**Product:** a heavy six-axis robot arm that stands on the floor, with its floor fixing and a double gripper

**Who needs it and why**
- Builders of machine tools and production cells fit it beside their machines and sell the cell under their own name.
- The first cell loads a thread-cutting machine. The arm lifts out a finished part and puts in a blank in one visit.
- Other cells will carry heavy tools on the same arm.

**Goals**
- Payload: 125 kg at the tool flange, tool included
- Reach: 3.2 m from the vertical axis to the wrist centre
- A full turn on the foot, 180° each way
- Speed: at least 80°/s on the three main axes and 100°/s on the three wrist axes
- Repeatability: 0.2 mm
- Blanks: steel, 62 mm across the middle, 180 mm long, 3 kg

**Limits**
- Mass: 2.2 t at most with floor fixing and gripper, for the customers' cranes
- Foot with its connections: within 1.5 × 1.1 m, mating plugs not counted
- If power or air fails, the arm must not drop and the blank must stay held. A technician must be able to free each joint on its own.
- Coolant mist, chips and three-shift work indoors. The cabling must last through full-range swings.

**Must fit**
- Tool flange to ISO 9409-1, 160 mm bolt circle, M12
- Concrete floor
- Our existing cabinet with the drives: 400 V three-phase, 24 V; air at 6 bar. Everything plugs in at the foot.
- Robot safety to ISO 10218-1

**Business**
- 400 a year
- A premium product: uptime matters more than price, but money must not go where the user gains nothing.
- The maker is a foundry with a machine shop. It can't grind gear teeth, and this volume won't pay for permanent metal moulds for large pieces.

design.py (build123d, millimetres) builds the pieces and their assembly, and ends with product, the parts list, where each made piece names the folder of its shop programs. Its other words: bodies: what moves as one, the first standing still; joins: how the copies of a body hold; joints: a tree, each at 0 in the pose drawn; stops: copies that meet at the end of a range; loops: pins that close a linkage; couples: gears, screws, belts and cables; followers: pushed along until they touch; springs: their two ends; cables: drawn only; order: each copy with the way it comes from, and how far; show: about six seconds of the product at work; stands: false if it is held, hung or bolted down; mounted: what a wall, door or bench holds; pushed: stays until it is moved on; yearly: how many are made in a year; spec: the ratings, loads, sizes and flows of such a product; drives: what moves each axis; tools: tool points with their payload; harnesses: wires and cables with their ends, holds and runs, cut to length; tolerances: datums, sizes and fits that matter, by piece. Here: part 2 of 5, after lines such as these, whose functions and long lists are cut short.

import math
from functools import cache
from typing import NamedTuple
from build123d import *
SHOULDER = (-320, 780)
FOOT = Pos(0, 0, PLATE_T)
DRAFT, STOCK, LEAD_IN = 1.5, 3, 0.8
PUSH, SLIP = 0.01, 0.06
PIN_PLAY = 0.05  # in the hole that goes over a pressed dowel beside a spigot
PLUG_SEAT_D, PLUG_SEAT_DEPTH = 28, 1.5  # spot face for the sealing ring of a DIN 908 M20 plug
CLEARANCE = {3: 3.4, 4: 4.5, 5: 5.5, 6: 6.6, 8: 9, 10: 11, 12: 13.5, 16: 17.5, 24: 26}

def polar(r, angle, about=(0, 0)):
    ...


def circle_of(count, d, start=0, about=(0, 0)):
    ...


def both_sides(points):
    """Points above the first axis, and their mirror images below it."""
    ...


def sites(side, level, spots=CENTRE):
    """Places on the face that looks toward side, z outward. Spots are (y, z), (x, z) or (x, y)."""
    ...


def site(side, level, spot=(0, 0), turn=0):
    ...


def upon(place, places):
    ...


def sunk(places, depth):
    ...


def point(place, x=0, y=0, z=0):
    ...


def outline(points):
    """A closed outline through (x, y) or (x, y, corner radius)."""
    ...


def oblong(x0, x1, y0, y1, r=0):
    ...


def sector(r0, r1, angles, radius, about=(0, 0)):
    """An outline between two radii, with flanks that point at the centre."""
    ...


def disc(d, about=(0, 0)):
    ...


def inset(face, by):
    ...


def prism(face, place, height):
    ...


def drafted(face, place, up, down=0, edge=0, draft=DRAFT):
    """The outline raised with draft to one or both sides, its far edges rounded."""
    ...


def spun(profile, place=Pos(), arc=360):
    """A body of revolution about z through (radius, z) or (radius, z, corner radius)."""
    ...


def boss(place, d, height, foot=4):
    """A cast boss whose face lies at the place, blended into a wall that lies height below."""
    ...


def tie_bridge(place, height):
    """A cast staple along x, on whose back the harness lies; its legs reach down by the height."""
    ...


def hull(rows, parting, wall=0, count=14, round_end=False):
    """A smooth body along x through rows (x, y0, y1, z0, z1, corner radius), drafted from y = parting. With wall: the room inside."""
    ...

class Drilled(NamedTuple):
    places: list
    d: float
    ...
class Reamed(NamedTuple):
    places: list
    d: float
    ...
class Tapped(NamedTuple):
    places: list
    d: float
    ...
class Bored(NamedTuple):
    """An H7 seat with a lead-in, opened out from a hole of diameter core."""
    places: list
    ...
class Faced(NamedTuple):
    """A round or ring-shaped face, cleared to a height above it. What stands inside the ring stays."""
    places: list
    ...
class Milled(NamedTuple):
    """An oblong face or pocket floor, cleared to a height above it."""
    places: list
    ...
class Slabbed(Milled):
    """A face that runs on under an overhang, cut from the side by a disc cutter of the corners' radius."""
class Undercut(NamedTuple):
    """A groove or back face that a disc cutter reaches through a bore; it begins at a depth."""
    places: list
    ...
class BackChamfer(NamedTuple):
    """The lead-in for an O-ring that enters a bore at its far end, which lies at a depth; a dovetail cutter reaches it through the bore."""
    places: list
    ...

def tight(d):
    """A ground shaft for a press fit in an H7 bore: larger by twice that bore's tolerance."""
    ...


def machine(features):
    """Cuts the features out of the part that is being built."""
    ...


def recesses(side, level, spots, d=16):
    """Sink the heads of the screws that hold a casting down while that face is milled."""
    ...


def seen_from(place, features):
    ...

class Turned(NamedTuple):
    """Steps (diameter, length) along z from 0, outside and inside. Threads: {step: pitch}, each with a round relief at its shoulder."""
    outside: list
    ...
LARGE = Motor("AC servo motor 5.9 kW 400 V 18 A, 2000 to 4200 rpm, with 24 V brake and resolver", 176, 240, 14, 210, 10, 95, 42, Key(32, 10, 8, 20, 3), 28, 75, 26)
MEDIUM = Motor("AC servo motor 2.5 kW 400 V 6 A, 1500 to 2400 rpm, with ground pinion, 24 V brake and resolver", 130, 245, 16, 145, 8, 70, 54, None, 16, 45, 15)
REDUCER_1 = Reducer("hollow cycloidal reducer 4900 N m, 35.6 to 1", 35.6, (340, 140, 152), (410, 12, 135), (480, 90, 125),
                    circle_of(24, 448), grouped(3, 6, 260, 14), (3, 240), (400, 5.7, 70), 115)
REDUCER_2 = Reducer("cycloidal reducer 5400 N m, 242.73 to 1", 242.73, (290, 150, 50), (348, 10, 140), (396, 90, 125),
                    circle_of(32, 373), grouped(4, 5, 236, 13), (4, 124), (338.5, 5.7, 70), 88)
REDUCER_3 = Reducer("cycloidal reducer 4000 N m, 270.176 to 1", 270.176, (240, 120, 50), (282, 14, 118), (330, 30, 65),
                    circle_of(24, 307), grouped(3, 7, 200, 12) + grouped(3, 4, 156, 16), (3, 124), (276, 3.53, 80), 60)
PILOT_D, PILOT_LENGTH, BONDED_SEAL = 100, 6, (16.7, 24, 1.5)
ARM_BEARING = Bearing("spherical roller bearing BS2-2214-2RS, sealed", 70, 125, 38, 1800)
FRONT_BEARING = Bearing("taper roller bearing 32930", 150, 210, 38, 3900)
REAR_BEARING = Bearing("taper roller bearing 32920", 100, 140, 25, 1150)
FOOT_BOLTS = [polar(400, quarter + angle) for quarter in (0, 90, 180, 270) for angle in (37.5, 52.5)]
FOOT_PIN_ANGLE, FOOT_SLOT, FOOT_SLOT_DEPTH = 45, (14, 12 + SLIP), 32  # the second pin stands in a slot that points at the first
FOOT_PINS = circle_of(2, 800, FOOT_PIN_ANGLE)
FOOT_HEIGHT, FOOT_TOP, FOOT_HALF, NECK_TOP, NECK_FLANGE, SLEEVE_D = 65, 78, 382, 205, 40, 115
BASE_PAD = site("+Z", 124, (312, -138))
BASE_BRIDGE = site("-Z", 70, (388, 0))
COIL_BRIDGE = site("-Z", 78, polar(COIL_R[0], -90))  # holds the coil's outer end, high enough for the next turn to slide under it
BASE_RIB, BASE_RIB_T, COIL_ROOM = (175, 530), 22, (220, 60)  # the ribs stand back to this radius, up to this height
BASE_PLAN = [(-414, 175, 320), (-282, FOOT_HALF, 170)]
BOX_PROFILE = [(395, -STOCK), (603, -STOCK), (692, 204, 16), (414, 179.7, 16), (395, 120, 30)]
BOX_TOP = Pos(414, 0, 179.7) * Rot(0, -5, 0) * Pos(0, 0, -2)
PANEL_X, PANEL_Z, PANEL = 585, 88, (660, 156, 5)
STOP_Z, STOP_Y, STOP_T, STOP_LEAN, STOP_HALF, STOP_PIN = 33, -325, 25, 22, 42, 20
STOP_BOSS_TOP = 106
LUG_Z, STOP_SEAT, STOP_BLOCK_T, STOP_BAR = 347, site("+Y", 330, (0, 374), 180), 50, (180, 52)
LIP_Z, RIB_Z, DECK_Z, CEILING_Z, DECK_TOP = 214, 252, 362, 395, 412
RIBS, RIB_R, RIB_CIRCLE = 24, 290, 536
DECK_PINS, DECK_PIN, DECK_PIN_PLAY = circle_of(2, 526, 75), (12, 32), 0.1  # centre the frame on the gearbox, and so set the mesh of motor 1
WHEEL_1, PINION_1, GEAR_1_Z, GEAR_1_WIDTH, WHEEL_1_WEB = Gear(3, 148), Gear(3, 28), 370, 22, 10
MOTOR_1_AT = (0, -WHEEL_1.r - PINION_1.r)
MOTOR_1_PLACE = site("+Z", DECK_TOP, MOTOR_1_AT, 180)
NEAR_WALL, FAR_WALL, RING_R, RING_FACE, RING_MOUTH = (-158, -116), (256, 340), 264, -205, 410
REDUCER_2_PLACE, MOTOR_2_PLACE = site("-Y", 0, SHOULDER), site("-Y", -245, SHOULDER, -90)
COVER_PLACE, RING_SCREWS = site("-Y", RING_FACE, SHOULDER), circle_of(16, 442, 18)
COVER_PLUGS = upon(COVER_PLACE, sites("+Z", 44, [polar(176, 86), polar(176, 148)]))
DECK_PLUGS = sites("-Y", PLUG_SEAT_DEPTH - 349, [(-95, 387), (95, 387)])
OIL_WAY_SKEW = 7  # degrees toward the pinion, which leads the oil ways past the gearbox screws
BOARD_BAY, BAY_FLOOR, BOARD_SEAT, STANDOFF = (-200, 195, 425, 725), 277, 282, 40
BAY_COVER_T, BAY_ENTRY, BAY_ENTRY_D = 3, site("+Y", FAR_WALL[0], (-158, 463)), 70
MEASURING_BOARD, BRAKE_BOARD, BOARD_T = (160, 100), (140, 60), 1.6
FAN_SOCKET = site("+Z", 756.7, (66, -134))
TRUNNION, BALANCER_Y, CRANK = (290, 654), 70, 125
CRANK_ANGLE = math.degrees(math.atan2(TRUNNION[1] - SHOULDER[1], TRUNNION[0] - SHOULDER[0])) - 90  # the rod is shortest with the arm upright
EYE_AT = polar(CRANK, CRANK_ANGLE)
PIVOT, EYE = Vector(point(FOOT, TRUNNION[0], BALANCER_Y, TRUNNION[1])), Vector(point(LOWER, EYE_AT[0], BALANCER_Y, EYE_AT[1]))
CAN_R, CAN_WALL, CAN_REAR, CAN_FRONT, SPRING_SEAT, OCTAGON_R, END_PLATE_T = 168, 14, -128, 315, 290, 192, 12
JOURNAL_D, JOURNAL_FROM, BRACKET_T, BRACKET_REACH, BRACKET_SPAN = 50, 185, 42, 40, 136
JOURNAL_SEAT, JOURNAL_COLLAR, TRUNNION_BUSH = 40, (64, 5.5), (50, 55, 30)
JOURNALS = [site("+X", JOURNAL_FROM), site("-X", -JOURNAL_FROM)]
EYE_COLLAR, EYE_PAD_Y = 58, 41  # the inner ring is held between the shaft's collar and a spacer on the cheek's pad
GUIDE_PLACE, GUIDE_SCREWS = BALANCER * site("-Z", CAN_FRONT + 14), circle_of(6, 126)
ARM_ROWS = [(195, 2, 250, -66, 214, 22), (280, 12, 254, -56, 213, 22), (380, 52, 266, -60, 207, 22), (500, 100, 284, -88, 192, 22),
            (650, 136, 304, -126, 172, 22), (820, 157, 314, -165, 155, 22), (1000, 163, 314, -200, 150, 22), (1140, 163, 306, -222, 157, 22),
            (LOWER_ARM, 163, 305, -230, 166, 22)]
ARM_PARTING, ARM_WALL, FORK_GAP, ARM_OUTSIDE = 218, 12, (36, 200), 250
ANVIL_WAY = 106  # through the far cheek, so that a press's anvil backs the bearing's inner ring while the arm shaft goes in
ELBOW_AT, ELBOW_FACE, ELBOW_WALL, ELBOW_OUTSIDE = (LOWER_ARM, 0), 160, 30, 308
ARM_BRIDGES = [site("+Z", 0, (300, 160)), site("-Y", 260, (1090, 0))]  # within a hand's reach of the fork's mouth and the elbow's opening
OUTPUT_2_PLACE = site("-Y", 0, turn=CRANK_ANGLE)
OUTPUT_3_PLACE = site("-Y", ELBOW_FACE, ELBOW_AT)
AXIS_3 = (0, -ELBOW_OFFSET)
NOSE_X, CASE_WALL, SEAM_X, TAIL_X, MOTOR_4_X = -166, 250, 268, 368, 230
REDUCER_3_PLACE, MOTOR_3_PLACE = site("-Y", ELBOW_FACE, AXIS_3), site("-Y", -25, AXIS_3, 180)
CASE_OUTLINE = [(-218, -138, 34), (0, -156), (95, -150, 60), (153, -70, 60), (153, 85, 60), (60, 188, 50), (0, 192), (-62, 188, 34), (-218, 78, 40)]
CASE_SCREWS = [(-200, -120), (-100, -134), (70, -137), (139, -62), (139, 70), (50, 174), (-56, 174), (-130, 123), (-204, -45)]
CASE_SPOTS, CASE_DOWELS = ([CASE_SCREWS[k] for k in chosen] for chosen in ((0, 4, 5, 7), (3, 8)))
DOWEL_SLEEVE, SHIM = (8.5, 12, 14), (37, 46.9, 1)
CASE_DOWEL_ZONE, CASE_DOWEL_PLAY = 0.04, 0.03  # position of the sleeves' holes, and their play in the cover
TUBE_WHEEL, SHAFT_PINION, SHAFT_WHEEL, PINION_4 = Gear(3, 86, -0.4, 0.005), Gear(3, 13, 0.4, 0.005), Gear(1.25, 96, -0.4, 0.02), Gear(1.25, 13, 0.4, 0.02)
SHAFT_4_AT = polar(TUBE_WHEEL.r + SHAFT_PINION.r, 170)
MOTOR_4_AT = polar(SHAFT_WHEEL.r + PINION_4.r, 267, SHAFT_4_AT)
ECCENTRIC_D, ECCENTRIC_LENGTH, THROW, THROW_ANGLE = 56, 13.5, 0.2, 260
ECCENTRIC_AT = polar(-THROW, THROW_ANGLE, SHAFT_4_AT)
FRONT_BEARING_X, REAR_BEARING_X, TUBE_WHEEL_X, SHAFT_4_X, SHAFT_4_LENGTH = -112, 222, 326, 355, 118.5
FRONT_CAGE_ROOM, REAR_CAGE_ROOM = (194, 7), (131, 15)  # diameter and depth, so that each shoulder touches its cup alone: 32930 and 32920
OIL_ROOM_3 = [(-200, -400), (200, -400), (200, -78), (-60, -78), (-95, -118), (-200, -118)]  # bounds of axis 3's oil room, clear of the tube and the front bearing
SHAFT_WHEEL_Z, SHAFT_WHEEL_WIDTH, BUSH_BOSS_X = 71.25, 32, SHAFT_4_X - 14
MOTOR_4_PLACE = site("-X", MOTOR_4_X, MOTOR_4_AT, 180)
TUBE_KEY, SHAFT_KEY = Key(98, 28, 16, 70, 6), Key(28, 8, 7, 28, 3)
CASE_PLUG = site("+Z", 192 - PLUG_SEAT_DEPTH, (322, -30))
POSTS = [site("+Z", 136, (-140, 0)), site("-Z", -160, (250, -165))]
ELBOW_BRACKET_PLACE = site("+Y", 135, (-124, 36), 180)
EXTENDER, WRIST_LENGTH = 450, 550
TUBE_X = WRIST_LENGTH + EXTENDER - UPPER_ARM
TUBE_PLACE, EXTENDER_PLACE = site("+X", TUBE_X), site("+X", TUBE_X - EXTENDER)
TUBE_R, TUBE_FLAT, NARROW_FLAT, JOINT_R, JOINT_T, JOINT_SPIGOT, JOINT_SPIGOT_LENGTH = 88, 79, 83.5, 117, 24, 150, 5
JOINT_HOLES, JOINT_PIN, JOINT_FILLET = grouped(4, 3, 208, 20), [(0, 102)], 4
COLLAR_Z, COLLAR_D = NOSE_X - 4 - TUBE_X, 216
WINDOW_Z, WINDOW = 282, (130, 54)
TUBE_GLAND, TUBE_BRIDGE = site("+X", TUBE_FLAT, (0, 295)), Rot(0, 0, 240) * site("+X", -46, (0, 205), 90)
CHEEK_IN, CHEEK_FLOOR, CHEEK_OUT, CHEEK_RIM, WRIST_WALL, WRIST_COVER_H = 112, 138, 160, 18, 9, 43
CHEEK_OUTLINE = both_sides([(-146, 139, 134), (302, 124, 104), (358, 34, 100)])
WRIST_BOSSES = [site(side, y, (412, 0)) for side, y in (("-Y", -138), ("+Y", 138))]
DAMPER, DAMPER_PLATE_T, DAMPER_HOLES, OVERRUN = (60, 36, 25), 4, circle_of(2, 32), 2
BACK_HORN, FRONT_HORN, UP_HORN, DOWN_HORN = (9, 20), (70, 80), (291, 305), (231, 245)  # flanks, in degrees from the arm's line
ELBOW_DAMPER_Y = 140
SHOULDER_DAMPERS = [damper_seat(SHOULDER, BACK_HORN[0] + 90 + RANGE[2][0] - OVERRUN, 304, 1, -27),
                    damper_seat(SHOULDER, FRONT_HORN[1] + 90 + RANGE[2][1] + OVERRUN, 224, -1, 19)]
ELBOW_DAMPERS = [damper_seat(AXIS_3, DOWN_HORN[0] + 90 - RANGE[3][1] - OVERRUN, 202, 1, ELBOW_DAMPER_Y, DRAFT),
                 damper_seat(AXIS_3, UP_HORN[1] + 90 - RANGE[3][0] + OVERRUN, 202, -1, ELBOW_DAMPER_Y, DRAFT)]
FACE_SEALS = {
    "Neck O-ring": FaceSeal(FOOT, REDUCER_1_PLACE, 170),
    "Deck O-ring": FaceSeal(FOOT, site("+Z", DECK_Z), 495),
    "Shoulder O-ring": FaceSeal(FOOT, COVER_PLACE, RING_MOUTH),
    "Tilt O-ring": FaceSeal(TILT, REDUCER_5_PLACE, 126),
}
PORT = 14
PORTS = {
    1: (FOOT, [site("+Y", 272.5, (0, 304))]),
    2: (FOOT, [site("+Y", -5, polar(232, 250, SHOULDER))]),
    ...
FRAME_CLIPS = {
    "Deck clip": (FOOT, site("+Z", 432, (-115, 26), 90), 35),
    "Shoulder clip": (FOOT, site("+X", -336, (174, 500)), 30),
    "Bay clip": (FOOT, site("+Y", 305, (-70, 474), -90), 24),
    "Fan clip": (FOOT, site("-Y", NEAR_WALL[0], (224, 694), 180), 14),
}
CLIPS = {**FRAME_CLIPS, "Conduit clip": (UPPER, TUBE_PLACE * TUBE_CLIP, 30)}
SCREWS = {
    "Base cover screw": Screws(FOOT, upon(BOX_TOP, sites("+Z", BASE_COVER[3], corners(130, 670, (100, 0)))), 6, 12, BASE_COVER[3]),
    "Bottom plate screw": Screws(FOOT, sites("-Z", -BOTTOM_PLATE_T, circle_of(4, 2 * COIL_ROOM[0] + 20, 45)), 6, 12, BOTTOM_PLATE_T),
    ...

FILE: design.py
# ================================================================ Base
@cache
def base_shape():
    ground = Pos(0, 0, -STOCK)
    with BuildPart() as shape:
        add(drafted(outline([(395, -40), (587, -40), *BOX_PROFILE[2:]]), site("-Y", 0), FOOT_HALF + 1, FOOT_HALF + 1, 14, draft=0))
        for side, y in (("-Y", 30 - FOOT_HALF), ("+Y", FOOT_HALF - 30)):  # lifting ears
            add(drafted(oblong(-42, 42, -188, 188, 40), site(side, y, (362, 0)), 31, edge=8, draft=0))
        add(drafted(oblong(-104, 104, -FOOT_HALF - 2, -300, 8), ground, STOP_BOSS_TOP + STOCK, edge=5))
        add(drafted(outline(both_sides([*BASE_PLAN, (720, FOOT_HALF)])), ground, 220), mode=Mode.INTERSECT)
        add(drafted(outline(both_sides([*BASE_PLAN, (460, FOOT_HALF)])), ground, FOOT_TOP + STOCK, edge=12))
        add(spun([(0, 60), (372, 60), (368, 77), (335, 100, 60), (228, 116, 10), (226, 134, 8), (210, 138, 5), (208, 160, 10), (192, 166, 8), (190, NECK_TOP + STOCK), (0, NECK_TOP + STOCK)]))
        add(drafted(outline(both_sides([(60, 200, 30), (165, 292, 30), (290, 180, 40), (368, 200, 30), (372, 362, 16), (450, 362, 16)])), Pos(0, 0, 60), 60, edge=12))
        add(drafted(oblong(330, 450, -150, 150, 40), Pos(0, 0, 100), 62, edge=26, draft=8))  # hump over the cable way
        add(drafted(oblong(-38, 38, -9, 9, 6), Pos(205, -185, 100) * Rot(0, 0, -42), 118, edge=2))  # zero mark
        add(boss(BASE_PAD, 30, 4, 1))
        add(prism(oblong(8, 195, -350, 350, 8), BOX_TOP, 6), mode=Mode.SUBTRACT)
    return shape.part


def base_rib():
    """A rib from the neck to a foot. Its rounded nose leaves room for the harness's coil to open."""
    (inner, outer), (nose, height) = BASE_RIB, COIL_ROOM
    profile = outline([(nose, -20), (outer, -20), (outer, 160), (inner, 160), (inner, height + nose - inner, 20), (nose, height, 20)])
    with BuildPart() as rib:
        extrude(Plane.XZ * profile, BASE_RIB_T / 2, both=True)
        fillet([e for e in rib.edges() if e.center().X < nose + 1 and abs(e.center().Y) > BASE_RIB_T / 2 - 1], 8)
    return rib.part


@cache
def base_cores():
    rib = base_rib()
    with BuildPart() as under:  # walls and ribs
        add(drafted(inset(outline(both_sides([*BASE_PLAN, (480, FOOT_HALF)])), 22), Pos(0, 0, -10), 66, edge=8))
        add(spun([(0, 40), (345, 40), (322, 80, 30), (195, 97, 25), (165, 135, 20), (165, NECK_TOP - NECK_FLANGE - STOCK, 8), (52, NECK_TOP - NECK_FLANGE - STOCK), (52, 215), (0, 215)]))
        add(prism(oblong(150, 470, -130, 130, 20), Pos(0, 0, 30), 70))
        add(prism(oblong(432, PANEL_X - 18, -322, 322, 20), Pos(0, 0, -10), 225))
        add(prism(oblong(420, PANEL_X - 20, -358, 358, 20), Pos(0, 0, -8), 158))
        add(prism(oblong(356, 470, -112, 112, 20), Pos(0, 0, 90), 46))
        add(prism(outline(both_sides([(150, 230, 10), (170, 255, 10), (280, 155, 20), (440, 175, 10)])), Pos(0, 0, 45), 52))
        add(prism(oblong(-300, 300, 24, 150, 15), site("+X", PANEL_X - 30), 40))
        for angle in (45, 135, 225, 315):
            add(prism(oblong(360, 480, -92, 92, 25), Rot(0, 0, angle) * Pos(0, 0, 45), 60), mode=Mode.SUBTRACT)
            add(Rot(0, 0, angle) * rib, mode=Mode.SUBTRACT)
        add([prism(disc(48, at), Pos(0, 0, -20), 80) for at in FOOT_BOLTS], mode=Mode.SUBTRACT)
        add(prism(oblong(-94, 94, -400, -302, 12), Pos(0, 0, -20), 140), mode=Mode.SUBTRACT)
        add([tie_bridge(place, 78) for place in (BASE_BRIDGE, COIL_BRIDGE)], mode=Mode.SUBTRACT)
    porch = prism(oblong(-352, 352, -10, 172, 8), site("+X", PANEL_X), 130) + prism(oblong(PANEL_X + 6, 622, -345, 345, 6), Pos(0, 0, 160), 55)
    flank = [(STOP_HALF / math.cos(math.radians(STOP_LEAN)) + (z - STOP_Z) * math.tan(math.radians(STOP_LEAN)), z) for z in (-10, 120)]
    pocket = prism(outline([*flank, *((-x, z) for x, z in flank[::-1])]), site("-Y", STOP_Y + 2), STOP_T + 4)
    return [under.part, porch, pocket]


BASE_CUTS = [
    Reamed([site("+Z", FOOT_HEIGHT, FOOT_PINS[0])], 12, FOOT_HEIGHT + 1), Drilled([site("+Z", FOOT_HEIGHT, FOOT_PINS[1])], 11, FOOT_HEIGHT - FOOT_SLOT_DEPTH + 1),
    Milled(sites("-Z", 0, [(90, 0)]), 1060, 790),
    Milled([site("-Z", FOOT_SLOT_DEPTH, FOOT_PINS[1], -FOOT_PIN_ANGLE)], *FOOT_SLOT, FOOT_SLOT_DEPTH + STOCK, FOOT_SLOT[1] / 2),
    Faced(sites("-Z", NECK_TOP - NECK_FLANGE), 292, 96),
    Bored(sites("+Z", NECK_TOP + STOCK), REDUCER_1.output[0] + SLIP, STOCK, 96),
    Bored(sites("+Z", NECK_TOP), SLEEVE_D, NECK_FLANGE + 1, 104), FACE_SEALS["Neck O-ring"].groove(),
    Milled([site("+Z", FOOT_HEIGHT, polar(398, angle), angle) for angle in (45, 135, 225, 315)], 64, 180, 26, 30),
    Drilled(sites("+Z", FOOT_HEIGHT, FOOT_BOLTS), CLEARANCE[24], FOOT_HEIGHT + 1),
    Drilled([site("-Y", -FOOT_HALF, (360, 152)), site("+Y", FOOT_HALF, (360, 152))], 32, 32),
    Reamed(sites("-Y", -FOOT_HALF, [(0, STOP_Z)]), STOP_PIN, 72), Tapped([site("-Y", -FOOT_HALF, (20, 52)), BASE_PAD], 8, 12),
    SCREWS["Reducer 1 output screw"].holes(), *(SCREWS[name].threads() for name in ("Base cover screw", "Bottom plate screw", "Panel screw", "Earth screw")),
]


def make_base():
    with BuildPart() as base:
        add(base_shape())
        add(base_cores(), mode=Mode.SUBTRACT)
        machine(BASE_CUTS)
    return base.part


# ================================================================ Axis 1 gearbox housing
LEDGE_Z = NECK_TOP + REDUCER_1.flange[1]


@cache
def gearbox_shape():
    top = DECK_Z + STOCK
    with BuildPart() as shape:
        add(spun([(0, LIP_Z), (221, LIP_Z), (224, LIP_Z + 3), (227, RIB_Z - STOCK, 8), (271, RIB_Z - STOCK), (275, top), (0, top)]))
        rib = drafted(oblong(250, RIB_R + 2, -20, 20, 7), site("-Z", top - 1), top - RIB_Z + STOCK - 0.5)
        with PolarLocations(0, RIBS, 7.5):
            add(rib)
    return shape.part


def gearbox_cores():
    bore = REDUCER_1.case[0] / 2 - STOCK
    return [spun([(0, LIP_Z - 10), (208, LIP_Z - 10), (208, LEDGE_Z - 46), (bore, LEDGE_Z - 40), (bore, LEDGE_Z + STOCK), (244, LEDGE_Z + STOCK), (244, DECK_Z + 15), (0, DECK_Z + 15)])]


GEARBOX_SPOTS = circle_of(6, 524)
GEARBOX_CLAMPS = [recesses("+Z", DECK_Z, GEARBOX_SPOTS, 15), recesses("-Z", RIB_Z, GEARBOX_SPOTS, 15), Drilled(sites("+Z", DECK_Z, GEARBOX_SPOTS), 10, DECK_Z - RIB_Z)]
GEARBOX_CUTS = [
    SCREWS["Gearbox screw"].holes(), Reamed(sites("+Z", DECK_Z, DECK_PINS), DECK_PIN[0], DECK_PIN[1] / 2),
    Faced(sites("+Z", DECK_Z), 596, 482), Faced(sites("+Z", LEDGE_Z), 484, 398), FACE_SEALS["Deck O-ring"].groove(),
    Bored(sites("+Z", LEDGE_Z), REDUCER_1.case[0], 45, REDUCER_1.case[0] - 2 * STOCK),
    Faced(sites("-Z", RIB_Z), 596, 490),
    SCREWS["Reducer 1 case screw"].threads(), Tapped(PORTS[1][1], PORT, 34),
    Tapped([Rot(0, 0, 7.5 + 360 * k / RIBS) * site("+X", RIB_R, (0, 286)) for k in range(RIBS)], 12, 7),  # for extra stops
]


def make_gearbox_housing():
    with BuildPart() as housing:
        add(gearbox_shape())
        add(gearbox_cores(), mode=Mode.SUBTRACT)
        machine(GEARBOX_CLAMPS + GEARBOX_CUTS)
    return housing.part


# ================================================================ Frame
BRACKET_X = TRUNNION[0] - BRACKET_REACH
ARM_EYE = (FOOT.inverse() * Pos(EYE)).position
WALL_SPOTS = [(-274, 466), (153, 690), (-32, 796), (-392, 1050)]
BOARD_SEATS = sunk(SCREWS["Board screw"].places, BOARD_T + STANDOFF)


@cache
def frame_shape():
    rear, low = BRACKET_X + STOCK, DECK_Z + 2
    front = [(-322, low, 16), (*polar(RING_R - 6, 218, SHOULDER), 16)]
    with BuildPart() as shape:
        add(spun([(0, 5), (RING_R - 1, 5), (RING_R + 3, 9), (RING_R - 3, 196, 28), (234, 198), (232, STOCK - RING_FACE), (0, STOCK - RING_FACE)], REDUCER_2_PLACE))
        add(drafted(outline([*front, (-300, 900, 16), (-78, 892, 16), (-30, 822, 90), (32, 757, 50), (rear, 757, 14), (rear, 556, 14), (186, 522, 24), (228, 452, 30), (228, low, 16)]),
                    site("-Y", NEAR_WALL[1]), NEAR_WALL[1] - NEAR_WALL[0], edge=10))
        add(drafted(outline([(-316, low + 3, 4), (*polar(RING_R - 12, 218, SHOULDER), 4), (-490, 622, 4), (-285, low + 3, 4)]), site("-Y", -8), 120))  # apron under the ring
        add(drafted(outline([(-338, low, 16), (-432, 872, 88), (-270, 872, 88), (-205, 757, 60), (rear, 757, 14), (rear, 556, 14), (228, 530, 20), (228, low, 16)]),
                    site("-Y", FAR_WALL[0]), 0, FAR_WALL[1] + STOCK - FAR_WALL[0]))  # far cheek
        add(spun([(0, DECK_Z - STOCK), (303, DECK_Z - STOCK), (305, 399), (300, 404), (0, 414)]))
        add(drafted(oblong(-326, 205, low + 1, 402, 8), site("-Y", 0), 135, 290))
        add(drafted(oblong(-362, -338, 420, 521, 8), site("-Y", 0), 135, 290))  # cross wall
        add(drafted(outline([(-362, 435, 4), (-325, 372, 4), (-295, 390, 4), (-338, 450, 4)]), site("-Y", 0), 132, 280, draft=0))
        add(drafted(oblong(-184, 178, DECK_Z + 1, DECK_TOP - 2, 12), site("-Y", -125), 224, edge=4, draft=0))
        add(drafted(oblong(-145, 145, 380, DECK_TOP + STOCK, 6), site("-Y", -125), 222, draft=0))  # motor seat
        add(drafted(oblong(-62, 62, LUG_Z, 400, 12), site("-Y", -298), 52, edge=4, draft=0))
        add(boss(site("+Z", DECK_TOP + STOCK + 1), 165, 8))
        add(prism(oblong(-92, 92, LUG_Z, 372, 4), site("-Y", FAR_WALL[1] + 2), 42))  # stop lug
        add(drafted(outline([(-470, 975, 8), (-412, 1066, 14), (-342, 1066, 6), (-335, 1000, 8)]), site("-Y", -115), 72, edge=3, draft=0))  # zero mark pad
        add(prism(outline([(-56, 0), (32, 0), (32, -14, 12), (-74, -100)]), SHOULDER_DAMPERS[0] * site("-Y", 19), 55))  # lugs behind the dampers
        add(prism(oblong(-56, 32, -30, 21, 3), SHOULDER_DAMPERS[1] * Pos(0, 0, -46), 46))
        add(drafted(oblong(-54, -12, 724, 818, 18), site("-Y", NEAR_WALL[0] + 12), 24, edge=4))
        add(drafted(oblong(132, 174, 668, 754, 18), site("-Y", NEAR_WALL[0] + 12), 16, edge=3))
        add(drafted(oblong(-18, 70, 674, 704, 14), site("-Y", NEAR_WALL[0] + 5), 7, edge=1.5))
        add(drafted(oblong(-34, 100, 646, 660, 6), site("-Y", NEAR_WALL[0] + 5), 9, edge=3))
        add(drafted(sector(RING_R + 10, RING_R + 26, (252, 286), 7, SHOULDER), site("-Y", NEAR_WALL[0] + 5), 13, edge=5))  # rib under the ring
        add([boss(site("-Y", NEAR_WALL[0] - 4, at), d, 4, 1) for at, d in ((WALL_SPOTS[0], 28), ((205, 572), 22))])
        add([boss(CLIPS["Deck clip"][1], 26, 23), boss(CLIPS["Shoulder clip"][1], 26, 8.5, 2)])
    return shape.part


@cache
def frame_cores():
    bore, ledge = REDUCER_2.case[0] / 2 - STOCK, REDUCER_2.flange[1] + STOCK
    mouth = RING_MOUTH / 2 - STOCK
    oil_room = spun([(0, -5), (bore, -5), (bore, ledge), (207, ledge), (209, 32), (215, 26), (243, 26), (249, 32), (245, 162), (235, 172), (mouth, 172), (mouth, 220), (0, 220)], REDUCER_2_PLACE)
    gear_room = spun([(0, DECK_Z - 15), (231, DECK_Z - 15), (231, CEILING_Z), (61, CEILING_Z), (61, 425), (0, 425)])
    with BuildPart() as near:
        add(prism(outline([(-275, 420, 15), (-310, 488, 10), (-170, 535, 60), (-70, 640, 60), (-25, 730, 20), (115, 730, 20), (115, 640, 15), (195, 640, 15), (195, 585, 15), (150, 540, 30), (185, 420, 15)]),
                  site("-Y", NEAR_WALL[1] + 5), 27))
        add(prism(oblong(-62, 62, -38, 38, 37), site("-Y", NEAR_WALL[1] + 4, (-192, 468), 52), 56))
        add(prism(oblong(-46, 46, -30, 30, 29), site("-Y", NEAR_WALL[1] + 4, (-92, 524), 60), 56))
    with BuildPart() as bay:
        add(prism(oblong(*BOARD_BAY, 12), site("-Y", FAR_WALL[1] + 12), FAR_WALL[1] + 12 - BAY_FLOOR))
        add(prism(disc(BAY_ENTRY_D), BAY_ENTRY * Pos(0, 0, -9), 35))
        add(boss(CLIPS["Bay clip"][1], 22, 28), mode=Mode.SUBTRACT)
        add([boss(place, 12, BOARD_SEAT + STOCK - BAY_FLOOR, 2) for place in sunk(BOARD_SEATS, -STOCK)], mode=Mode.SUBTRACT)
    eye_window = prism(disc(72, (ARM_EYE.X, ARM_EYE.Z)), site("-Y", FAR_WALL[1] + 12), 105)
    shaft_hole = prism(disc(80 - 2 * STOCK, SHOULDER), site("-Y", FAR_WALL[1] + 12), 105)
    pinion_room = prism(disc(LARGE.spigot - 2 * STOCK, MOTOR_1_AT), Pos(0, 0, CEILING_Z - 5), 45) + prism(disc(96, MOTOR_1_AT), Pos(0, 0, GEAR_1_Z - 2), CEILING_Z - GEAR_1_Z + 2)
    with BuildPart() as far:  # pockets in the far cheek
        add(prism(outline([(-318, 424, 12), (-335, 560, 12), (-384, 720, 12), (-300, 800), (-222, 745, 12), (-222, 424, 12)]), site("-Y", 308), 60))
        add(prism(disc(140, SHOULDER), site("-Y", 320), 80), mode=Mode.SUBTRACT)
        add([prism(oblong(x0, x1, 376, 400, 10), site("-Y", FAR_WALL[1] + 12), 62) for x0, x1 in ((-310, -102), (102, 205))])
    return [oil_room, gear_room + pinion_room, near.part, bay.part, eye_window, shaft_hole, *far.solids()]


MOTOR_1_HOLES = circle_of(4, LARGE.bolt_circle, 45, MOTOR_1_AT)
DECK_SPOTS = [polar(276, angle) for angle in (-15, 0, 15, 30, 45, 60, 120, 135, 150, 165)]
FRAME_CLAMPS = [Drilled(sites("-Y", -190, WALL_SPOTS), 10, 80), Drilled(sites("+Y", FAR_WALL[1] + STOCK, WALL_SPOTS[:2]), 10, 92),
                Drilled(sites("+Z", DECK_TOP, DECK_SPOTS), 9, 56), recesses("-Z", DECK_Z, DECK_SPOTS, 22)]

FRAME_CUTS = [
    Faced(sites("-Z", DECK_Z), 592, 450),
    Slabbed(sites("+Z", DECK_TOP, [(0, MOTOR_1_AT[1] - 30)]), 300, LARGE.width + 62, r=62.5),
    Bored([MOTOR_1_PLACE], LARGE.spigot, 20, LARGE.spigot - 2 * STOCK), Bored(sites("-Z", CEILING_Z), 140, 12, 122),
    Faced([COVER_PLACE], 476, 398), Bored([COVER_PLACE], RING_MOUTH, 36, RING_MOUTH - 2 * STOCK), FACE_SEALS["Shoulder O-ring"].groove(378),
    Faced(sunk([REDUCER_2_PLACE], -REDUCER_2.flange[1]), 402, 336),
    Bored(sunk([REDUCER_2_PLACE], -REDUCER_2.flange[1]), REDUCER_2.case[0], 87, REDUCER_2.case[0] - 2 * STOCK),
    Milled(sites("-Y", NEAR_WALL[1] + 2, [(BRACKET_X + 10, TRUNNION[1])]), 20, 240, 46),
    Milled(sites("+Y", FAR_WALL[1], [(-85, 608)]), 700, 540), Milled([STOP_SEAT * Pos(0, -6)], STOP_BAR[0] + 20, STOP_BAR[1] + 18, 11),
    Milled(sites("+Y", FAR_WALL[0] - 2, [(BRACKET_X + 10, TRUNNION[1])]), 20, 240, 88),
    Bored(sites("+Y", FAR_WALL[1], [SHOULDER]), 80, 86, 80 - 2 * STOCK),
    Tapped(sites("-Y", NEAR_WALL[0] - 12, [(-32, 746), WALL_SPOTS[2]]) + sites("-Y", NEAR_WALL[0] - 4, [(153, 738), *WALL_SPOTS[:2]])
           + sites("-Y", NEAR_WALL[0], [(-95, 597)]), 16, 14),  # for lifting gear
    Reamed(sites("-Y", -350, [(0, 387)]), 16, 8), Tapped(sites("-Y", -350, circle_of(2, 68, 0, (0, 387))), 6, 10),  # for the calibration tool
    Tapped(sites("-Z", CEILING_Z, MOTOR_1_HOLES[:2]) + sites("+Z", DECK_TOP, MOTOR_1_HOLES[2:]), LARGE.screw, 21),
    Faced(DECK_PLUGS, PLUG_SEAT_D), Tapped(DECK_PLUGS, 20, 16), Tapped(PORTS[2][1], PORT, 24), Tapped([FAN_SOCKET], 12, 12),
    Drilled([place * Rot(0, side * OIL_WAY_SKEW, 0) for place, side in zip(sunk(DECK_PLUGS, 16), (-1, 1))], 10, 128),  # oil ways
    Faced(BOARD_SEATS, 16), Tapped(BOARD_SEATS, 3, 8), Reamed(sites("-Z", DECK_Z, DECK_PINS), DECK_PIN[0] + DECK_PIN_PLAY, DECK_PIN[1] / 2 + 1),
    Tapped([place for _, place, _ in FRAME_CLIPS.values()], 6, 13),
    *(SCREWS[name].threads() for name in ("Gearbox screw", "Reducer 2 case screw", "Shoulder cover screw", "Arm shaft screw",
                                          "Bay cover screw", "Battery screw", "Trunnion screw", "Stop block screw", "Shoulder damper screw")),
]


def make_frame():
    with BuildPart() as frame:
        add(frame_shape())
        add(frame_cores(), mode=Mode.SUBTRACT)
        machine(FRAME_CLAMPS + FRAME_CUTS)
    return frame.part


# ================================================================ Shoulder cover
@cache
def shoulder_cover_shape():
    with BuildPart() as shape:
        add(spun([(0, -7), (207, -7), (208, -STOCK), (231, -STOCK), (229, 28, 12), (190, 42, 120), (140, 50, 4), (132, 43), (0, 43)]))
        add([boss(COVER_PLACE.inverse() * p * Pos(0, 0, 2), 32, 8, 3) for p in COVER_PLUGS])
    return shape.part


def shoulder_cover_cores():
    return [spun([(0, -20), (190, -20), (190, -7), (186, 22, 8), (140, 32, 8), (125, 18, 6), (44, 18), (44, 55), (0, 55)])]


SHOULDER_COVER_CLAMPS = [Drilled(sites("+Z", 34, RING_SCREWS), CLEARANCE[10], 40), recesses("-Z", 0, RING_SCREWS[::4])]
SHOULDER_COVER_SEATS = Faced(sites("+Z", 18, RING_SCREWS), 26, 0, 20)
SHOULDER_COVER_CUTS = seen_from(COVER_PLACE, [
    Faced(upon(COVER_PLACE, sites("-Z", 0)), 472, RING_MOUTH - 4 * SLIP, 7.5),
    Faced([MOTOR_2_PLACE], 268, 80, 10), Bored([MOTOR_2_PLACE], LARGE.spigot, 32, 86),
    Faced(COVER_PLUGS, 38),
    SCREWS["Motor 2 screw"].threads(), Tapped(COVER_PLUGS, 20, 58),
])


def make_shoulder_cover():
    with BuildPart() as cover:
        add(shoulder_cover_shape())
        add(shoulder_cover_cores(), mode=Mode.SUBTRACT)
        machine([*SHOULDER_COVER_CLAMPS, SHOULDER_COVER_SEATS, *SHOULDER_COVER_CUTS])
    return cover.part


# ================================================================ Lower arm
SCOOP = [(1040, 85, 45), (1040, -20, 70), (1100, -105, 30), (1140, -105, 22), (1140, 85, 22)]
DIMPLE, DIMPLE_DEPTH = site("-Y", 135, (645, 6)) * Rot(0, 9, 0), 6
DRESS_PADS, DRESS_BAR = sites("-Y", 110, [(568, -72), (568, 82)]), sites("-Y", 136, [(730, -72), (730, 86)])


@cache
def lower_arm_shape():
    cheek = [(-172, -172, 170), (95, -172, 120), (215, -48, 20), (240, -40, 12), (240, 192, 12), (-172, 172, 170)]
    horn = [(140, 187, 20), (*polar(255, FRONT_HORN[0]), 10), (*polar(255, FRONT_HORN[1]), 8), (*polar(184, FRONT_HORN[1]), 7)]
    with BuildPart() as shape:
        add(hull(ARM_ROWS, ARM_PARTING, count=20, round_end=True))
        add(drafted(outline([*cheek[:-1], *horn, cheek[-1]]), site("-Y", FORK_GAP[0]), FORK_GAP[0] + STOCK, edge=6))
        add(drafted(outline(cheek), site("-Y", ARM_PARTING), ARM_PARTING - FORK_GAP[1], ARM_OUTSIDE + 2 - ARM_PARTING, 8))
        add([boss(site("-Y", ELBOW_FACE - STOCK, ELBOW_AT), 250, 6, 3), boss(site("+Y", ELBOW_OUTSIDE + STOCK, ELBOW_AT), 278, 6, 2)])
        add(boss(site("+Y", EYE_PAD_Y + STOCK, EYE_AT), EYE_COLLAR, EYE_PAD_Y + STOCK - FORK_GAP[0], 2))
        add([boss(place, 24, 16, 2) for place in DRESS_PADS])  # pads for a dress pack
        add(drafted(oblong(714, 746, -88, 102, 15), site("-Y", 154), 18, edge=3))
        add(drafted(oblong(-16, 16, -40, 40, 15), site("-Y", 57, (392, 86)) * Rot(0, 22, 0) * Pos(0, 0, -4), 7, edge=1.5, draft=26))  # foundry's pad
        add(drafted(outline([(*polar(r, a), radius) for r, a, radius in ((276, -4, 8), (334, -4, 14), (350, 16, 250), (334, 35, 14), (276, 35, 8), (282, 16, 150))]),
                    site("-Y", 40), 38, edge=5))
        add(drafted(sector(276, 336, BACK_HORN, 8), site("-Y", 22), 68, edge=5))
        add([drafted(sector(171, 234, horn, 6, ELBOW_AT), site("-Y", y), y - 138, edge=2) for horn, y in ((DOWN_HORN, 174), (UP_HORN, ARM_PARTING))])
        add(drafted(outline(SCOOP), site("-Y", 150), 0, 48, 10, draft=6), mode=Mode.SUBTRACT)
        add(spun([(0, 20), (54, 20), (48, -DIMPLE_DEPTH, 3), (0, -DIMPLE_DEPTH)], DIMPLE), mode=Mode.SUBTRACT)
    return shape.part


@cache
def lower_arm_cores():
    with BuildPart() as room:  # walls and bridges
        add(hull([(185, *ARM_ROWS[0][1:]), *ARM_ROWS[1:]], ARM_PARTING, ARM_WALL, 20, round_end=True))
        add(prism(oblong(150, 360, -120, 260), site("-Y", FORK_GAP[0] + 6), 80), mode=Mode.SUBTRACT)
        add(prism(disc(270, ELBOW_AT), site("-Y", ELBOW_FACE + ELBOW_WALL + STOCK), 60), mode=Mode.SUBTRACT)
        add(prism(inset(outline(SCOOP), -12), site("-Y", 210), 70), mode=Mode.SUBTRACT)
        add(spun([(0, 20), (80, 20), (54, -DIMPLE_DEPTH - ARM_WALL, 8), (0, -DIMPLE_DEPTH - ARM_WALL)], DIMPLE), mode=Mode.SUBTRACT)
        add([tie_bridge(place, 56) for place in ARM_BRIDGES], mode=Mode.SUBTRACT)
        add(prism(disc(240, ELBOW_AT), site("-Y", ELBOW_OUTSIDE + 15), 50))
        add(prism(disc(44, (1098, 48)), site("-Y", 225), 40))
    return [room.part, prism(disc(PILOT_D - 2 * STOCK), site("-Y", FORK_GAP[0] + 10), FORK_GAP[0] + 10.5 + STOCK)]


ARM_SPOTS = [polar(150, CRANK_ANGLE + a) for a in (150, 190, 230, 270)] + [polar(175, a, ELBOW_AT) for a in (258, 280)]
LOWER_ARM_CLAMPS = [Drilled(sites("-Y", -STOCK, ARM_SPOTS[:4]) + sites("-Y", 163, ARM_SPOTS[4:]), 9, 45), recesses("-Y", 0, ARM_SPOTS[:4], 22),
                    Drilled(sites("+Y", ARM_OUTSIDE + 2, ARM_SPOTS[:4]) + sites("+Y", 305, ARM_SPOTS[4:]), 9, 56)]
LOWER_ARM_CUTS = [
    Faced([OUTPUT_2_PLACE], 2 * RING_R + 12, 80), Bored([OUTPUT_2_PLACE], PILOT_D, 12, PILOT_D - 2 * STOCK),
    Faced([OUTPUT_3_PLACE], 262), Bored([OUTPUT_3_PLACE], PILOT_D, PILOT_LENGTH + 2),
    Faced(sites("+Y", ARM_OUTSIDE), 150, 0, 3), Bored(sites("+Y", ARM_OUTSIDE), ARM_BEARING.seat, ARM_BEARING.width),
    Bored(sites("+Y", ARM_OUTSIDE - ARM_BEARING.width), ANVIL_WAY, ARM_OUTSIDE - ARM_BEARING.width - FORK_GAP[1] + 1),
    Bored(sites("+Y", ARM_OUTSIDE + 2, [EYE_AT]), 60, 54), Bored(sites("-Y", 0, [EYE_AT]), 40, EYE_PAD_Y + STOCK + 1),
    Undercut(sites("-Y", 0, [EYE_AT]), EYE_COLLAR + 3, EYE_PAD_Y, 5, 40),
    Faced(sites("+Y", ELBOW_OUTSIDE, [ELBOW_AT]), 290, 232, 10), Faced(sites("+Y", ELBOW_FACE + ELBOW_WALL, [ELBOW_AT]), 226, 130),
    SCREWS["Reducer 2 output screw"].threads(12), SCREWS["Reducer 3 output screw"].holes(), SCREWS["Elbow cover screw"].threads(6),
    Tapped(DRESS_PADS + DRESS_BAR, 12, 28),
]


def make_lower_arm():
    with BuildPart() as arm:
        add(lower_arm_shape())
        add(lower_arm_cores(), mode=Mode.SUBTRACT)
        machine(LOWER_ARM_CLAMPS + LOWER_ARM_CUTS)
    return arm.part


# ================================================================ Balancer housing
def octagon(r):
    return outline([(*p, 40) for p in circle_of(8, 2 * r)])


@cache
def balancer_shape():
    rear = CAN_REAR - STOCK
    with BuildPart() as shape:
        add(spun([(0, rear + 5), (CAN_R, rear + 5), (CAN_R, CAN_FRONT - 10, 26), (84, CAN_FRONT - 4), (80, CAN_FRONT + STOCK), (0, CAN_FRONT + STOCK)]))
        add(prism(octagon(OCTAGON_R), Pos(0, 0, rear), 48))
        add(drafted(octagon(OCTAGON_R), Pos(0, 0, rear + 48), 22, draft=50))
        add([spun([(0, -35), (54, -35), (44, 0, 3), (0, 0)], place) for place in JOURNALS])
    return shape.part


def balancer_cores():
    r = CAN_R - CAN_WALL
    return [spun([(0, CAN_REAR - 15), (r, CAN_REAR - 15), (r, SPRING_SEAT, 6), (76, SPRING_SEAT), (74, SPRING_SEAT - 8), (47, SPRING_SEAT - 8), (47, CAN_FRONT + 15), (0, CAN_FRONT + 15)])]


BALANCER_CLAMPS = [recesses("+Z", CAN_FRONT, GUIDE_SCREWS, 20), Tapped(sites("+Z", CAN_FRONT, GUIDE_SCREWS), 10, 38)]
BALANCER_CUTS = [
    Faced(sites("-Z", CAN_REAR), 2 * OCTAGON_R + 6, 300),
    Faced(sites("+Z", CAN_FRONT), 172, 88), Bored(sites("+Z", CAN_FRONT), 100, 35, 94),
    Reamed(JOURNALS, JOURNAL_SEAT, 36), SCREWS["End plate screw"].threads(),
]


def make_balancer_housing():
    with BuildPart() as housing:
        add(balancer_shape())
        add(balancer_cores(), mode=Mode.SUBTRACT)
        machine(BALANCER_CLAMPS + BALANCER_CUTS)
    return housing.part


# ================================================================ Arm housing and its gear cover
HOUSING_ROWS = [(-114, -114, 114, -100, 124, 98), (-68, -88, 102, -98, 131, 76), (-20, -80, 88, -96, 130, 66), (30, -80, 84, -95, 104, 62),
                (135, -80, 84, -95, 104, 62), (195, -81, 94, -108, 146, 62), (240, -81, 104, -128, 176, 72)]
FACE_3_Y = ELBOW_FACE - REDUCER_3.flange[2]
DRUM_BOSSES = sites("-Y", -29, [polar(152, angle, AXIS_3) for angle in (245, 290)])
LOAD_PADS = [(-62, -8, 148), (36, 78, 120), (110, 178, 148)]  # from, to, top
LOAD_HOLES = sites("+Z", 148, [(x, y) for x in (-35, 150) for y in (-32, 32)])


@cache
def arm_housing_shape():
    nose = NOSE_X - STOCK
    with BuildPart() as shape:
        add(hull(HOUSING_ROWS, 0, count=18))
        add(spun([(0, nose), (130, nose, 4), (134, nose + 30), (134, -104, 14), (92, -93), (0, -93)], site("+X", 0)))
        add(drafted(outline(CASE_OUTLINE), site("+X", SEAM_X + STOCK), 0, SEAM_X + STOCK - MOTOR_4_X - 1, 12))
        add(spun([(0, -FACE_3_Y - STOCK), (189, -FACE_3_Y - STOCK, 6), (193, 0), (192, 20, 14), (135, 24), (130, 25 + STOCK), (0, 25 + STOCK)], site("-Y", 0, AXIS_3)))
        add(drafted(outline([(120, -80, 10), (120, -290, 10), (250, -145, 10), (250, -80, 10)]), site("-Y", 0), 14, 14, 5))  # rib
        add(drafted(oblong(-48, 48, -60, 60, 6), MOTOR_4_PLACE * Pos(0, 0, -6), 6 + STOCK))
        lug = [(*point(place, x, -ELBOW_DAMPER_Y)[::2], 7) for place, ends in zip(ELBOW_DAMPERS, ((-34, 38), (-38, 34))) for x in ends]  # between the dampers
        ramp = spun([(0, 0), (180, 0), (250, 110), (250, 170), (0, 170)], site("+Y", 0, AXIS_3))
        add(drafted(outline(lug), site("-Y", 0), 0, ELBOW_DAMPER_Y + DAMPER[1] / 2) & ramp)
        add([boss(place, 24, 7, 2) for place in DRUM_BOSSES])
        add(drafted(oblong(-66, -22, 36, 96, 16), site("-Y", -40), 58, edge=6))
        for x0, x1, top in LOAD_PADS:  # pads for the extra load
            add(drafted(oblong(x0, x1, 70, top, 10), site("-Y", 0), 52, 52, 6))
        add(drafted(oblong(-158, -122, 110, 136, 6), site("-Y", 0), 20, 20, 3, draft=0))
        add(drafted(oblong(234, 266, POSTS[1].position.Z, -120, 4), site("-Y", -100), 84, draft=0))
        add(drafted(oblong(-22, 22, -14, 14, 6), ELBOW_BRACKET_PLACE * Pos(0, 0, -14), 14 + STOCK))
    return shape.part


@cache
def arm_housing_cores():
    front, rear = FRONT_BEARING.d / 2 - STOCK, REAR_BEARING.d / 2 - STOCK
    with BuildPart() as tunnel:
        add(spun([(0, NOSE_X - 15), (front, NOSE_X - 15), (front, FRONT_BEARING_X - STOCK), (86, FRONT_BEARING_X - STOCK), (81, -104), (66, -78, 20), (60, -40, 20), (60, REAR_BEARING_X + STOCK),
                  (rear, REAR_BEARING_X + STOCK), (rear, SEAM_X), (0, SEAM_X)], site("+X", 0)))
        add(prism(gear_room(), site("+X", CASE_WALL), 35))
        add(prism(disc(SHAFT_WHEEL.d, SHAFT_4_AT), site("+X", CASE_WALL), STOCK), mode=Mode.SUBTRACT)
        add(drafted(outline([(-84, 0), (-84, 106, 20), (-14, 106, 20), (20, 76, 20), (108, 76, 20), (130, 118, 20), (212, 118, 12), (212, 0)]), site("-Y", 2), 40, 40, 10))
        add([prism(disc(d, at), site("+X", x), 216 - x) for d, at, x in ((90, (30, -38), 180), (90, (36, 62), 188))])
    bore = REDUCER_3.case[0] / 2 - STOCK
    pocket = spun([(0, -110), (bore, -110), (bore, -42), (106, -38), (104, -11), (99, -6), (44, -6), (44, 40), (0, 40)], site("-Y", 0, AXIS_3))
    pocket += prism(disc(2 * bore + 24, AXIS_3) & outline(OIL_ROOM_3), site("-Y", 58), 54)
    return [tunnel.part, pocket]


@cache
def gear_room():
    """The room round the wheels of axis 4, seen along the arm."""
    with BuildSketch() as room:
        add([inset(outline(CASE_OUTLINE), 9), disc(SHAFT_WHEEL.d + 7, SHAFT_4_AT)])
        with Locations(CASE_SCREWS):
            Circle(12, mode=Mode.SUBTRACT)
    return room.faces().sort_by(SortBy.AREA)[-1]


def cage_room(shoulder, d, depth):
    """A recess behind the shoulder of a taper bearing's cup, in which its cage and cone turn."""
    return Faced(sunk([shoulder], depth), d, d - 40, depth + 1)


ARM_HOUSING_CLAMPS = [Drilled(sites("-Y", -24, [polar(178, a, AXIS_3) for a in (170, 270, 335)] + [(208, -150)]), 9, 125),
                      Tapped(sites("+X", SEAM_X + STOCK, CASE_SCREWS), 8, 44)]
SHAFT_SEAT_X = SHAFT_4_X - SHAFT_4_LENGTH
ARM_HOUSING_CUTS = [
    Faced(sites("+Y", FACE_3_Y, [AXIS_3]), 338, 270, 38), Bored(sites("+Y", FACE_3_Y, [AXIS_3]), REDUCER_3.case[0], 55, REDUCER_3.case[0] - 2 * STOCK),
    Milled([ELBOW_BRACKET_PLACE], 56, 40),
    Milled([MOTOR_3_PLACE], LARGE.width + 2, LARGE.width + 2, 8), Bored([MOTOR_3_PLACE], LARGE.spigot, 33, 88),
    Milled(sites("-Y", MOTOR_4_AT[0] + 50, [(MOTOR_4_X - 10, MOTOR_4_AT[1])]), 20, 144, 100),
    Milled(sites("+X", SEAM_X, [(-32, 18)]), 390, 366),
    Bored(sites("+X", CASE_WALL), REAR_BEARING.seat, CASE_WALL - REAR_BEARING_X, 116), cage_room(site("+X", REAR_BEARING_X), *REAR_CAGE_ROOM),
    Bored(sites("+X", CASE_WALL, [ECCENTRIC_AT]), ECCENTRIC_D, CASE_WALL - SHAFT_SEAT_X), Bored(sites("+X", SHAFT_SEAT_X, [SHAFT_4_AT]), 38, 1.5),
    Bored(sites("+X", CASE_WALL, [MOTOR_4_AT]), MEDIUM.spigot, 25), Faced(sites("+X", CASE_WALL, [SHAFT_4_AT]), SHAFT_WHEEL.d + 4),
    BackChamfer(sites("+X", CASE_WALL, [MOTOR_4_AT]), MEDIUM.spigot, CASE_WALL - MOTOR_4_X),
    Tapped(sites("+X", CASE_WALL, circle_of(4, MEDIUM.bolt_circle, 45, MOTOR_4_AT)), MEDIUM.screw, 23), Reamed(sites("+X", SEAM_X, CASE_DOWELS), DOWEL_SLEEVE[1], 8),
    Faced(sites("-X", NOSE_X), 266, 198, 20), Bored(sites("-X", NOSE_X), 220, 15, 204),
    Bored(sites("-X", NOSE_X + 15), FRONT_BEARING.seat, FRONT_BEARING_X - NOSE_X - 15, 166), cage_room(site("-X", FRONT_BEARING_X), *FRONT_CAGE_ROOM),
    SCREWS["Reducer 3 case screw"].threads(), SCREWS["Motor 3 screw"].threads(), SCREWS["Elbow bracket screw"].threads(), SCREWS["Elbow damper screw"].threads(),
    Tapped(POSTS + LOAD_HOLES + DRUM_BOSSES, 10, 14), Tapped(PORTS[3][1], PORT, 47),
]


def make_arm_housing():
    with BuildPart() as housing:
        add(arm_housing_shape())
        add(arm_housing_cores(), mode=Mode.SUBTRACT)
        machine(ARM_HOUSING_CLAMPS + ARM_HOUSING_CUTS)
    return housing.part


@cache
def gear_cover_shape():
    with BuildPart() as shape:
        add(drafted(outline(CASE_OUTLINE), site("+X", SEAM_X - STOCK), TAIL_X - SEAM_X + STOCK - 2, edge=14, draft=1))
        add(boss(site("+X", TAIL_X + STOCK), 136, 5, 2))
        add(drafted(oblong(-52, -8, 160, 192, 6), site("+X", SEAM_X - STOCK), 78, edge=4, draft=0))
    return shape.part


@cache
def gear_cover_cores():
    with BuildPart() as room:
        add(prism(gear_room(), site("+X", SEAM_X - 15), TAIL_X - SEAM_X + 5))
        add(prism(disc(ECCENTRIC_D + 22, SHAFT_4_AT), site("+X", BUSH_BOSS_X), 30), mode=Mode.SUBTRACT)
        add(prism(disc(124), site("+X", TAIL_X - 17), 30), mode=Mode.SUBTRACT)
        add([prism(disc(96), site("+X", TAIL_X - 30), 45), prism(disc(110 - 2 * STOCK), site("+X", TAIL_X - 10), 25)])
    return [room.part]


GEAR_COVER_CLAMPS = [recesses("-X", SEAM_X, CASE_SPOTS), Drilled(sites("+X", TAIL_X, CASE_SCREWS), CLEARANCE[8], TAIL_X - SEAM_X + 2 * STOCK)]
GEAR_COVER_SEATS = SCREWS["Gear cover screw"].seats(16)
GEAR_COVER_CUTS = [
    Milled(sites("-X", SEAM_X, [(-32, 18)]), 390, 366), Reamed(sites("-X", SEAM_X, CASE_DOWELS), DOWEL_SLEEVE[1] + CASE_DOWEL_PLAY, 8),
    Bored(sites("-X", BUSH_BOSS_X, [ECCENTRIC_AT]), ECCENTRIC_D, 14 + SHIM[2]),
    Faced(sites("+X", TAIL_X), 146, 90), Bored(sites("+X", TAIL_X), 110, 13, 96),
    Faced([CASE_PLUG], PLUG_SEAT_D), Tapped([CASE_PLUG], 20, 18), Tapped(PORTS[4][1], PORT, 13),
]


def make_gear_cover():
    with BuildPart() as cover:
        add(gear_cover_shape())
        add(gear_cover_cores(), mode=Mode.SUBTRACT)
        machine([*GEAR_COVER_CLAMPS, GEAR_COVER_SEATS, *GEAR_COVER_CUTS])
    return cover.part


# ================================================================ Arm tube and extender
TUBE_JOURNALS = Turned([(190, 20), (FRONT_BEARING.shaft, 40), (106, 330), (REAR_BEARING.bore, 26), (tight(TUBE_KEY.shaft), 78), (95, 22), (90, 22)], threads={5: 2},
                       tapers={2: [(146, 0), (116, 30), (106, 65)]})
TUBE_BORE = 64


def side_flats(z0, z1):
    """What a wide and two narrow flats along each side take from a round tube."""
    wedge = outline([(TUBE_FLAT + 20, z0 - 20), (TUBE_FLAT, z0 + 20, 30), (TUBE_FLAT, z1 - 30, 60), (TUBE_FLAT + 40, z1 + 40), (TUBE_FLAT + 40, z0 - 20)])
    return [prism(wedge, Rot(0, 0, turn) * site("-Y", 60, (NARROW_FLAT - TUBE_FLAT if turn % 90 else 0, 0)), 120) for turn in (-45, 0, 45, 135, 180, 225)]


def joint_flange(stock):
    """The spigoted flange at the front of the tube and of the extender."""
    r, z = JOINT_SPIGOT / 2 - SLIP / 2 + stock, -JOINT_SPIGOT_LENGTH - stock
    return [(0, z), (r - LEAD_IN, z), (r, z + LEAD_IN), (r, -stock), (JOINT_R + stock - 1.5, -stock), (JOINT_R + stock, 1.5 - stock),
            (JOINT_R + stock, JOINT_T + stock), (TUBE_R, JOINT_T + stock, JOINT_FILLET)]


def arm_tube_shape(stock=0):
    end = COLLAR_Z + TUBE_JOURNALS.length + stock
    rough = [(98, COLLAR_Z + stock), (98, COLLAR_Z + 23), (78, COLLAR_Z + 26), (78, COLLAR_Z + 61), (61, COLLAR_Z + 92), (56, COLLAR_Z + 127), (56, COLLAR_Z + 392), (52, COLLAR_Z + 420), (51, end), (0, end)]
    with BuildPart() as shape:
        add(spun([*joint_flange(stock), (TUBE_R, COLLAR_Z - 70, 160), (COLLAR_D / 2, COLLAR_Z - 12, 12), (COLLAR_D / 2, COLLAR_Z + stock), *(rough if stock else [(0, COLLAR_Z)])]))
        add(side_flats(JOINT_T + 24, COLLAR_Z - 40), mode=Mode.SUBTRACT)
        if not stock:
            add([Pos(0, 0, COLLAR_Z) * TUBE_JOURNALS.solid(), tube(0, TUBE_JOURNALS.outside[0][0], 4, COLLAR_Z - 2)])
    return shape.part


def arm_tube_cores():
    with BuildPart() as room:
        end = COLLAR_Z + TUBE_JOURNALS.length + 15
        add(spun([(0, -20), (64, -20), (64, 20), (69, 40), (69, COLLAR_Z - 30, 40), (TUBE_BORE / 2, COLLAR_Z + 70, 40), (TUBE_BORE / 2, end), (0, end)]))
        add(prism(oblong(-WINDOW[1] / 2, WINDOW[1] / 2, -WINDOW[0] / 2, WINDOW[0] / 2, 26), site("+X", -100, (0, WINDOW_Z)), 70))
        add(tie_bridge(TUBE_BRIDGE, 32), mode=Mode.SUBTRACT)
    return [room.part]


TUBE_KEY_Z = TUBE_WHEEL_X - 40 - TUBE_X
ARM_TUBE_CUTS = [TUBE_KEY.seat(TUBE_KEY_Z), Tapped([TUBE_GLAND], 20, 16), Reamed(sites("-Z", 0, JOINT_PIN), 10 + PIN_PLAY, 14),
                 *seen_from(TUBE_PLACE, [SCREWS["Tube screw"].holes(), SCREWS["Tube pad screw"].threads(5), SCREWS["Conduit clip screw"].threads(), SCREWS["Liner screw"].threads()])]


def make_arm_tube():
    with BuildPart() as tube:
        add(arm_tube_shape())
        add(arm_tube_cores(), mode=Mode.SUBTRACT)
        machine(ARM_TUBE_CUTS)
    return tube.part


def extender_shape(stock=0):
    with BuildPart() as shape:
        add(spun([*joint_flange(stock), (TUBE_R, EXTENDER - 72, 20), (JOINT_R, EXTENDER - 50, 14), (JOINT_R, EXTENDER + stock), (0, EXTENDER + stock)]))
        add(side_flats(JOINT_T + 24, EXTENDER - 88), mode=Mode.SUBTRACT)
    return shape.part


def extender_cores():
    return [spun([(0, -20), (64, -20), (64, 20), (69, 40), (69, EXTENDER + 15), (0, EXTENDER + 15)])]


EXTENDER_RECESS = Bored(sites("+Z", EXTENDER), JOINT_SPIGOT, JOINT_SPIGOT_LENGTH + 2, 138)
EXTENDER_CUTS = [Reamed(sites("-Z", 0, JOINT_PIN), 10 + PIN_PLAY, 14), Reamed(sites("+Z", EXTENDER, JOINT_PIN), 10, 14),
                 Tapped([Rot(0, 0, 125) * site("+X", JOINT_R, (0, EXTENDER - 12))], 6, 10),
                 *seen_from(EXTENDER_PLACE, [SCREWS["Extender screw"].holes(), SCREWS["Tube screw"].threads(), SCREWS["Rail screw"].threads()])]


def make_extender():
    with BuildPart() as extender:
        add(extender_shape())
        add(extender_cores(), mode=Mode.SUBTRACT)
        machine([EXTENDER_RECESS, *EXTENDER_CUTS])
    return extender.part


# ================================================================ Wrist
WRIST_ROWS = [(215, -152, 152, -126, 126, 40), (300, -150, 150, -118, 118, 56), (370, -138, 138, -113, 113, 76), (440, -122, 122, -110, 110, 96),
              (500, -113, 113, -112, 112, 108)]


@cache
def wrist_fork_shape():
    with BuildPart() as shape:
        add(drafted(inset(outline(CHEEK_OUTLINE), -4.5), site("-Y", 0), CHEEK_OUT + STOCK, CHEEK_OUT + STOCK))
        add(hull(WRIST_ROWS, 0, count=9))
        add(spun([(0, 440), (104, 440), (JOINT_R, 478, 60), (JOINT_R, WRIST_LENGTH + STOCK), (0, WRIST_LENGTH + STOCK)], site("+X", 0)))
        add([boss(place, 66, 19) for place in WRIST_BOSSES])
    return shape.part
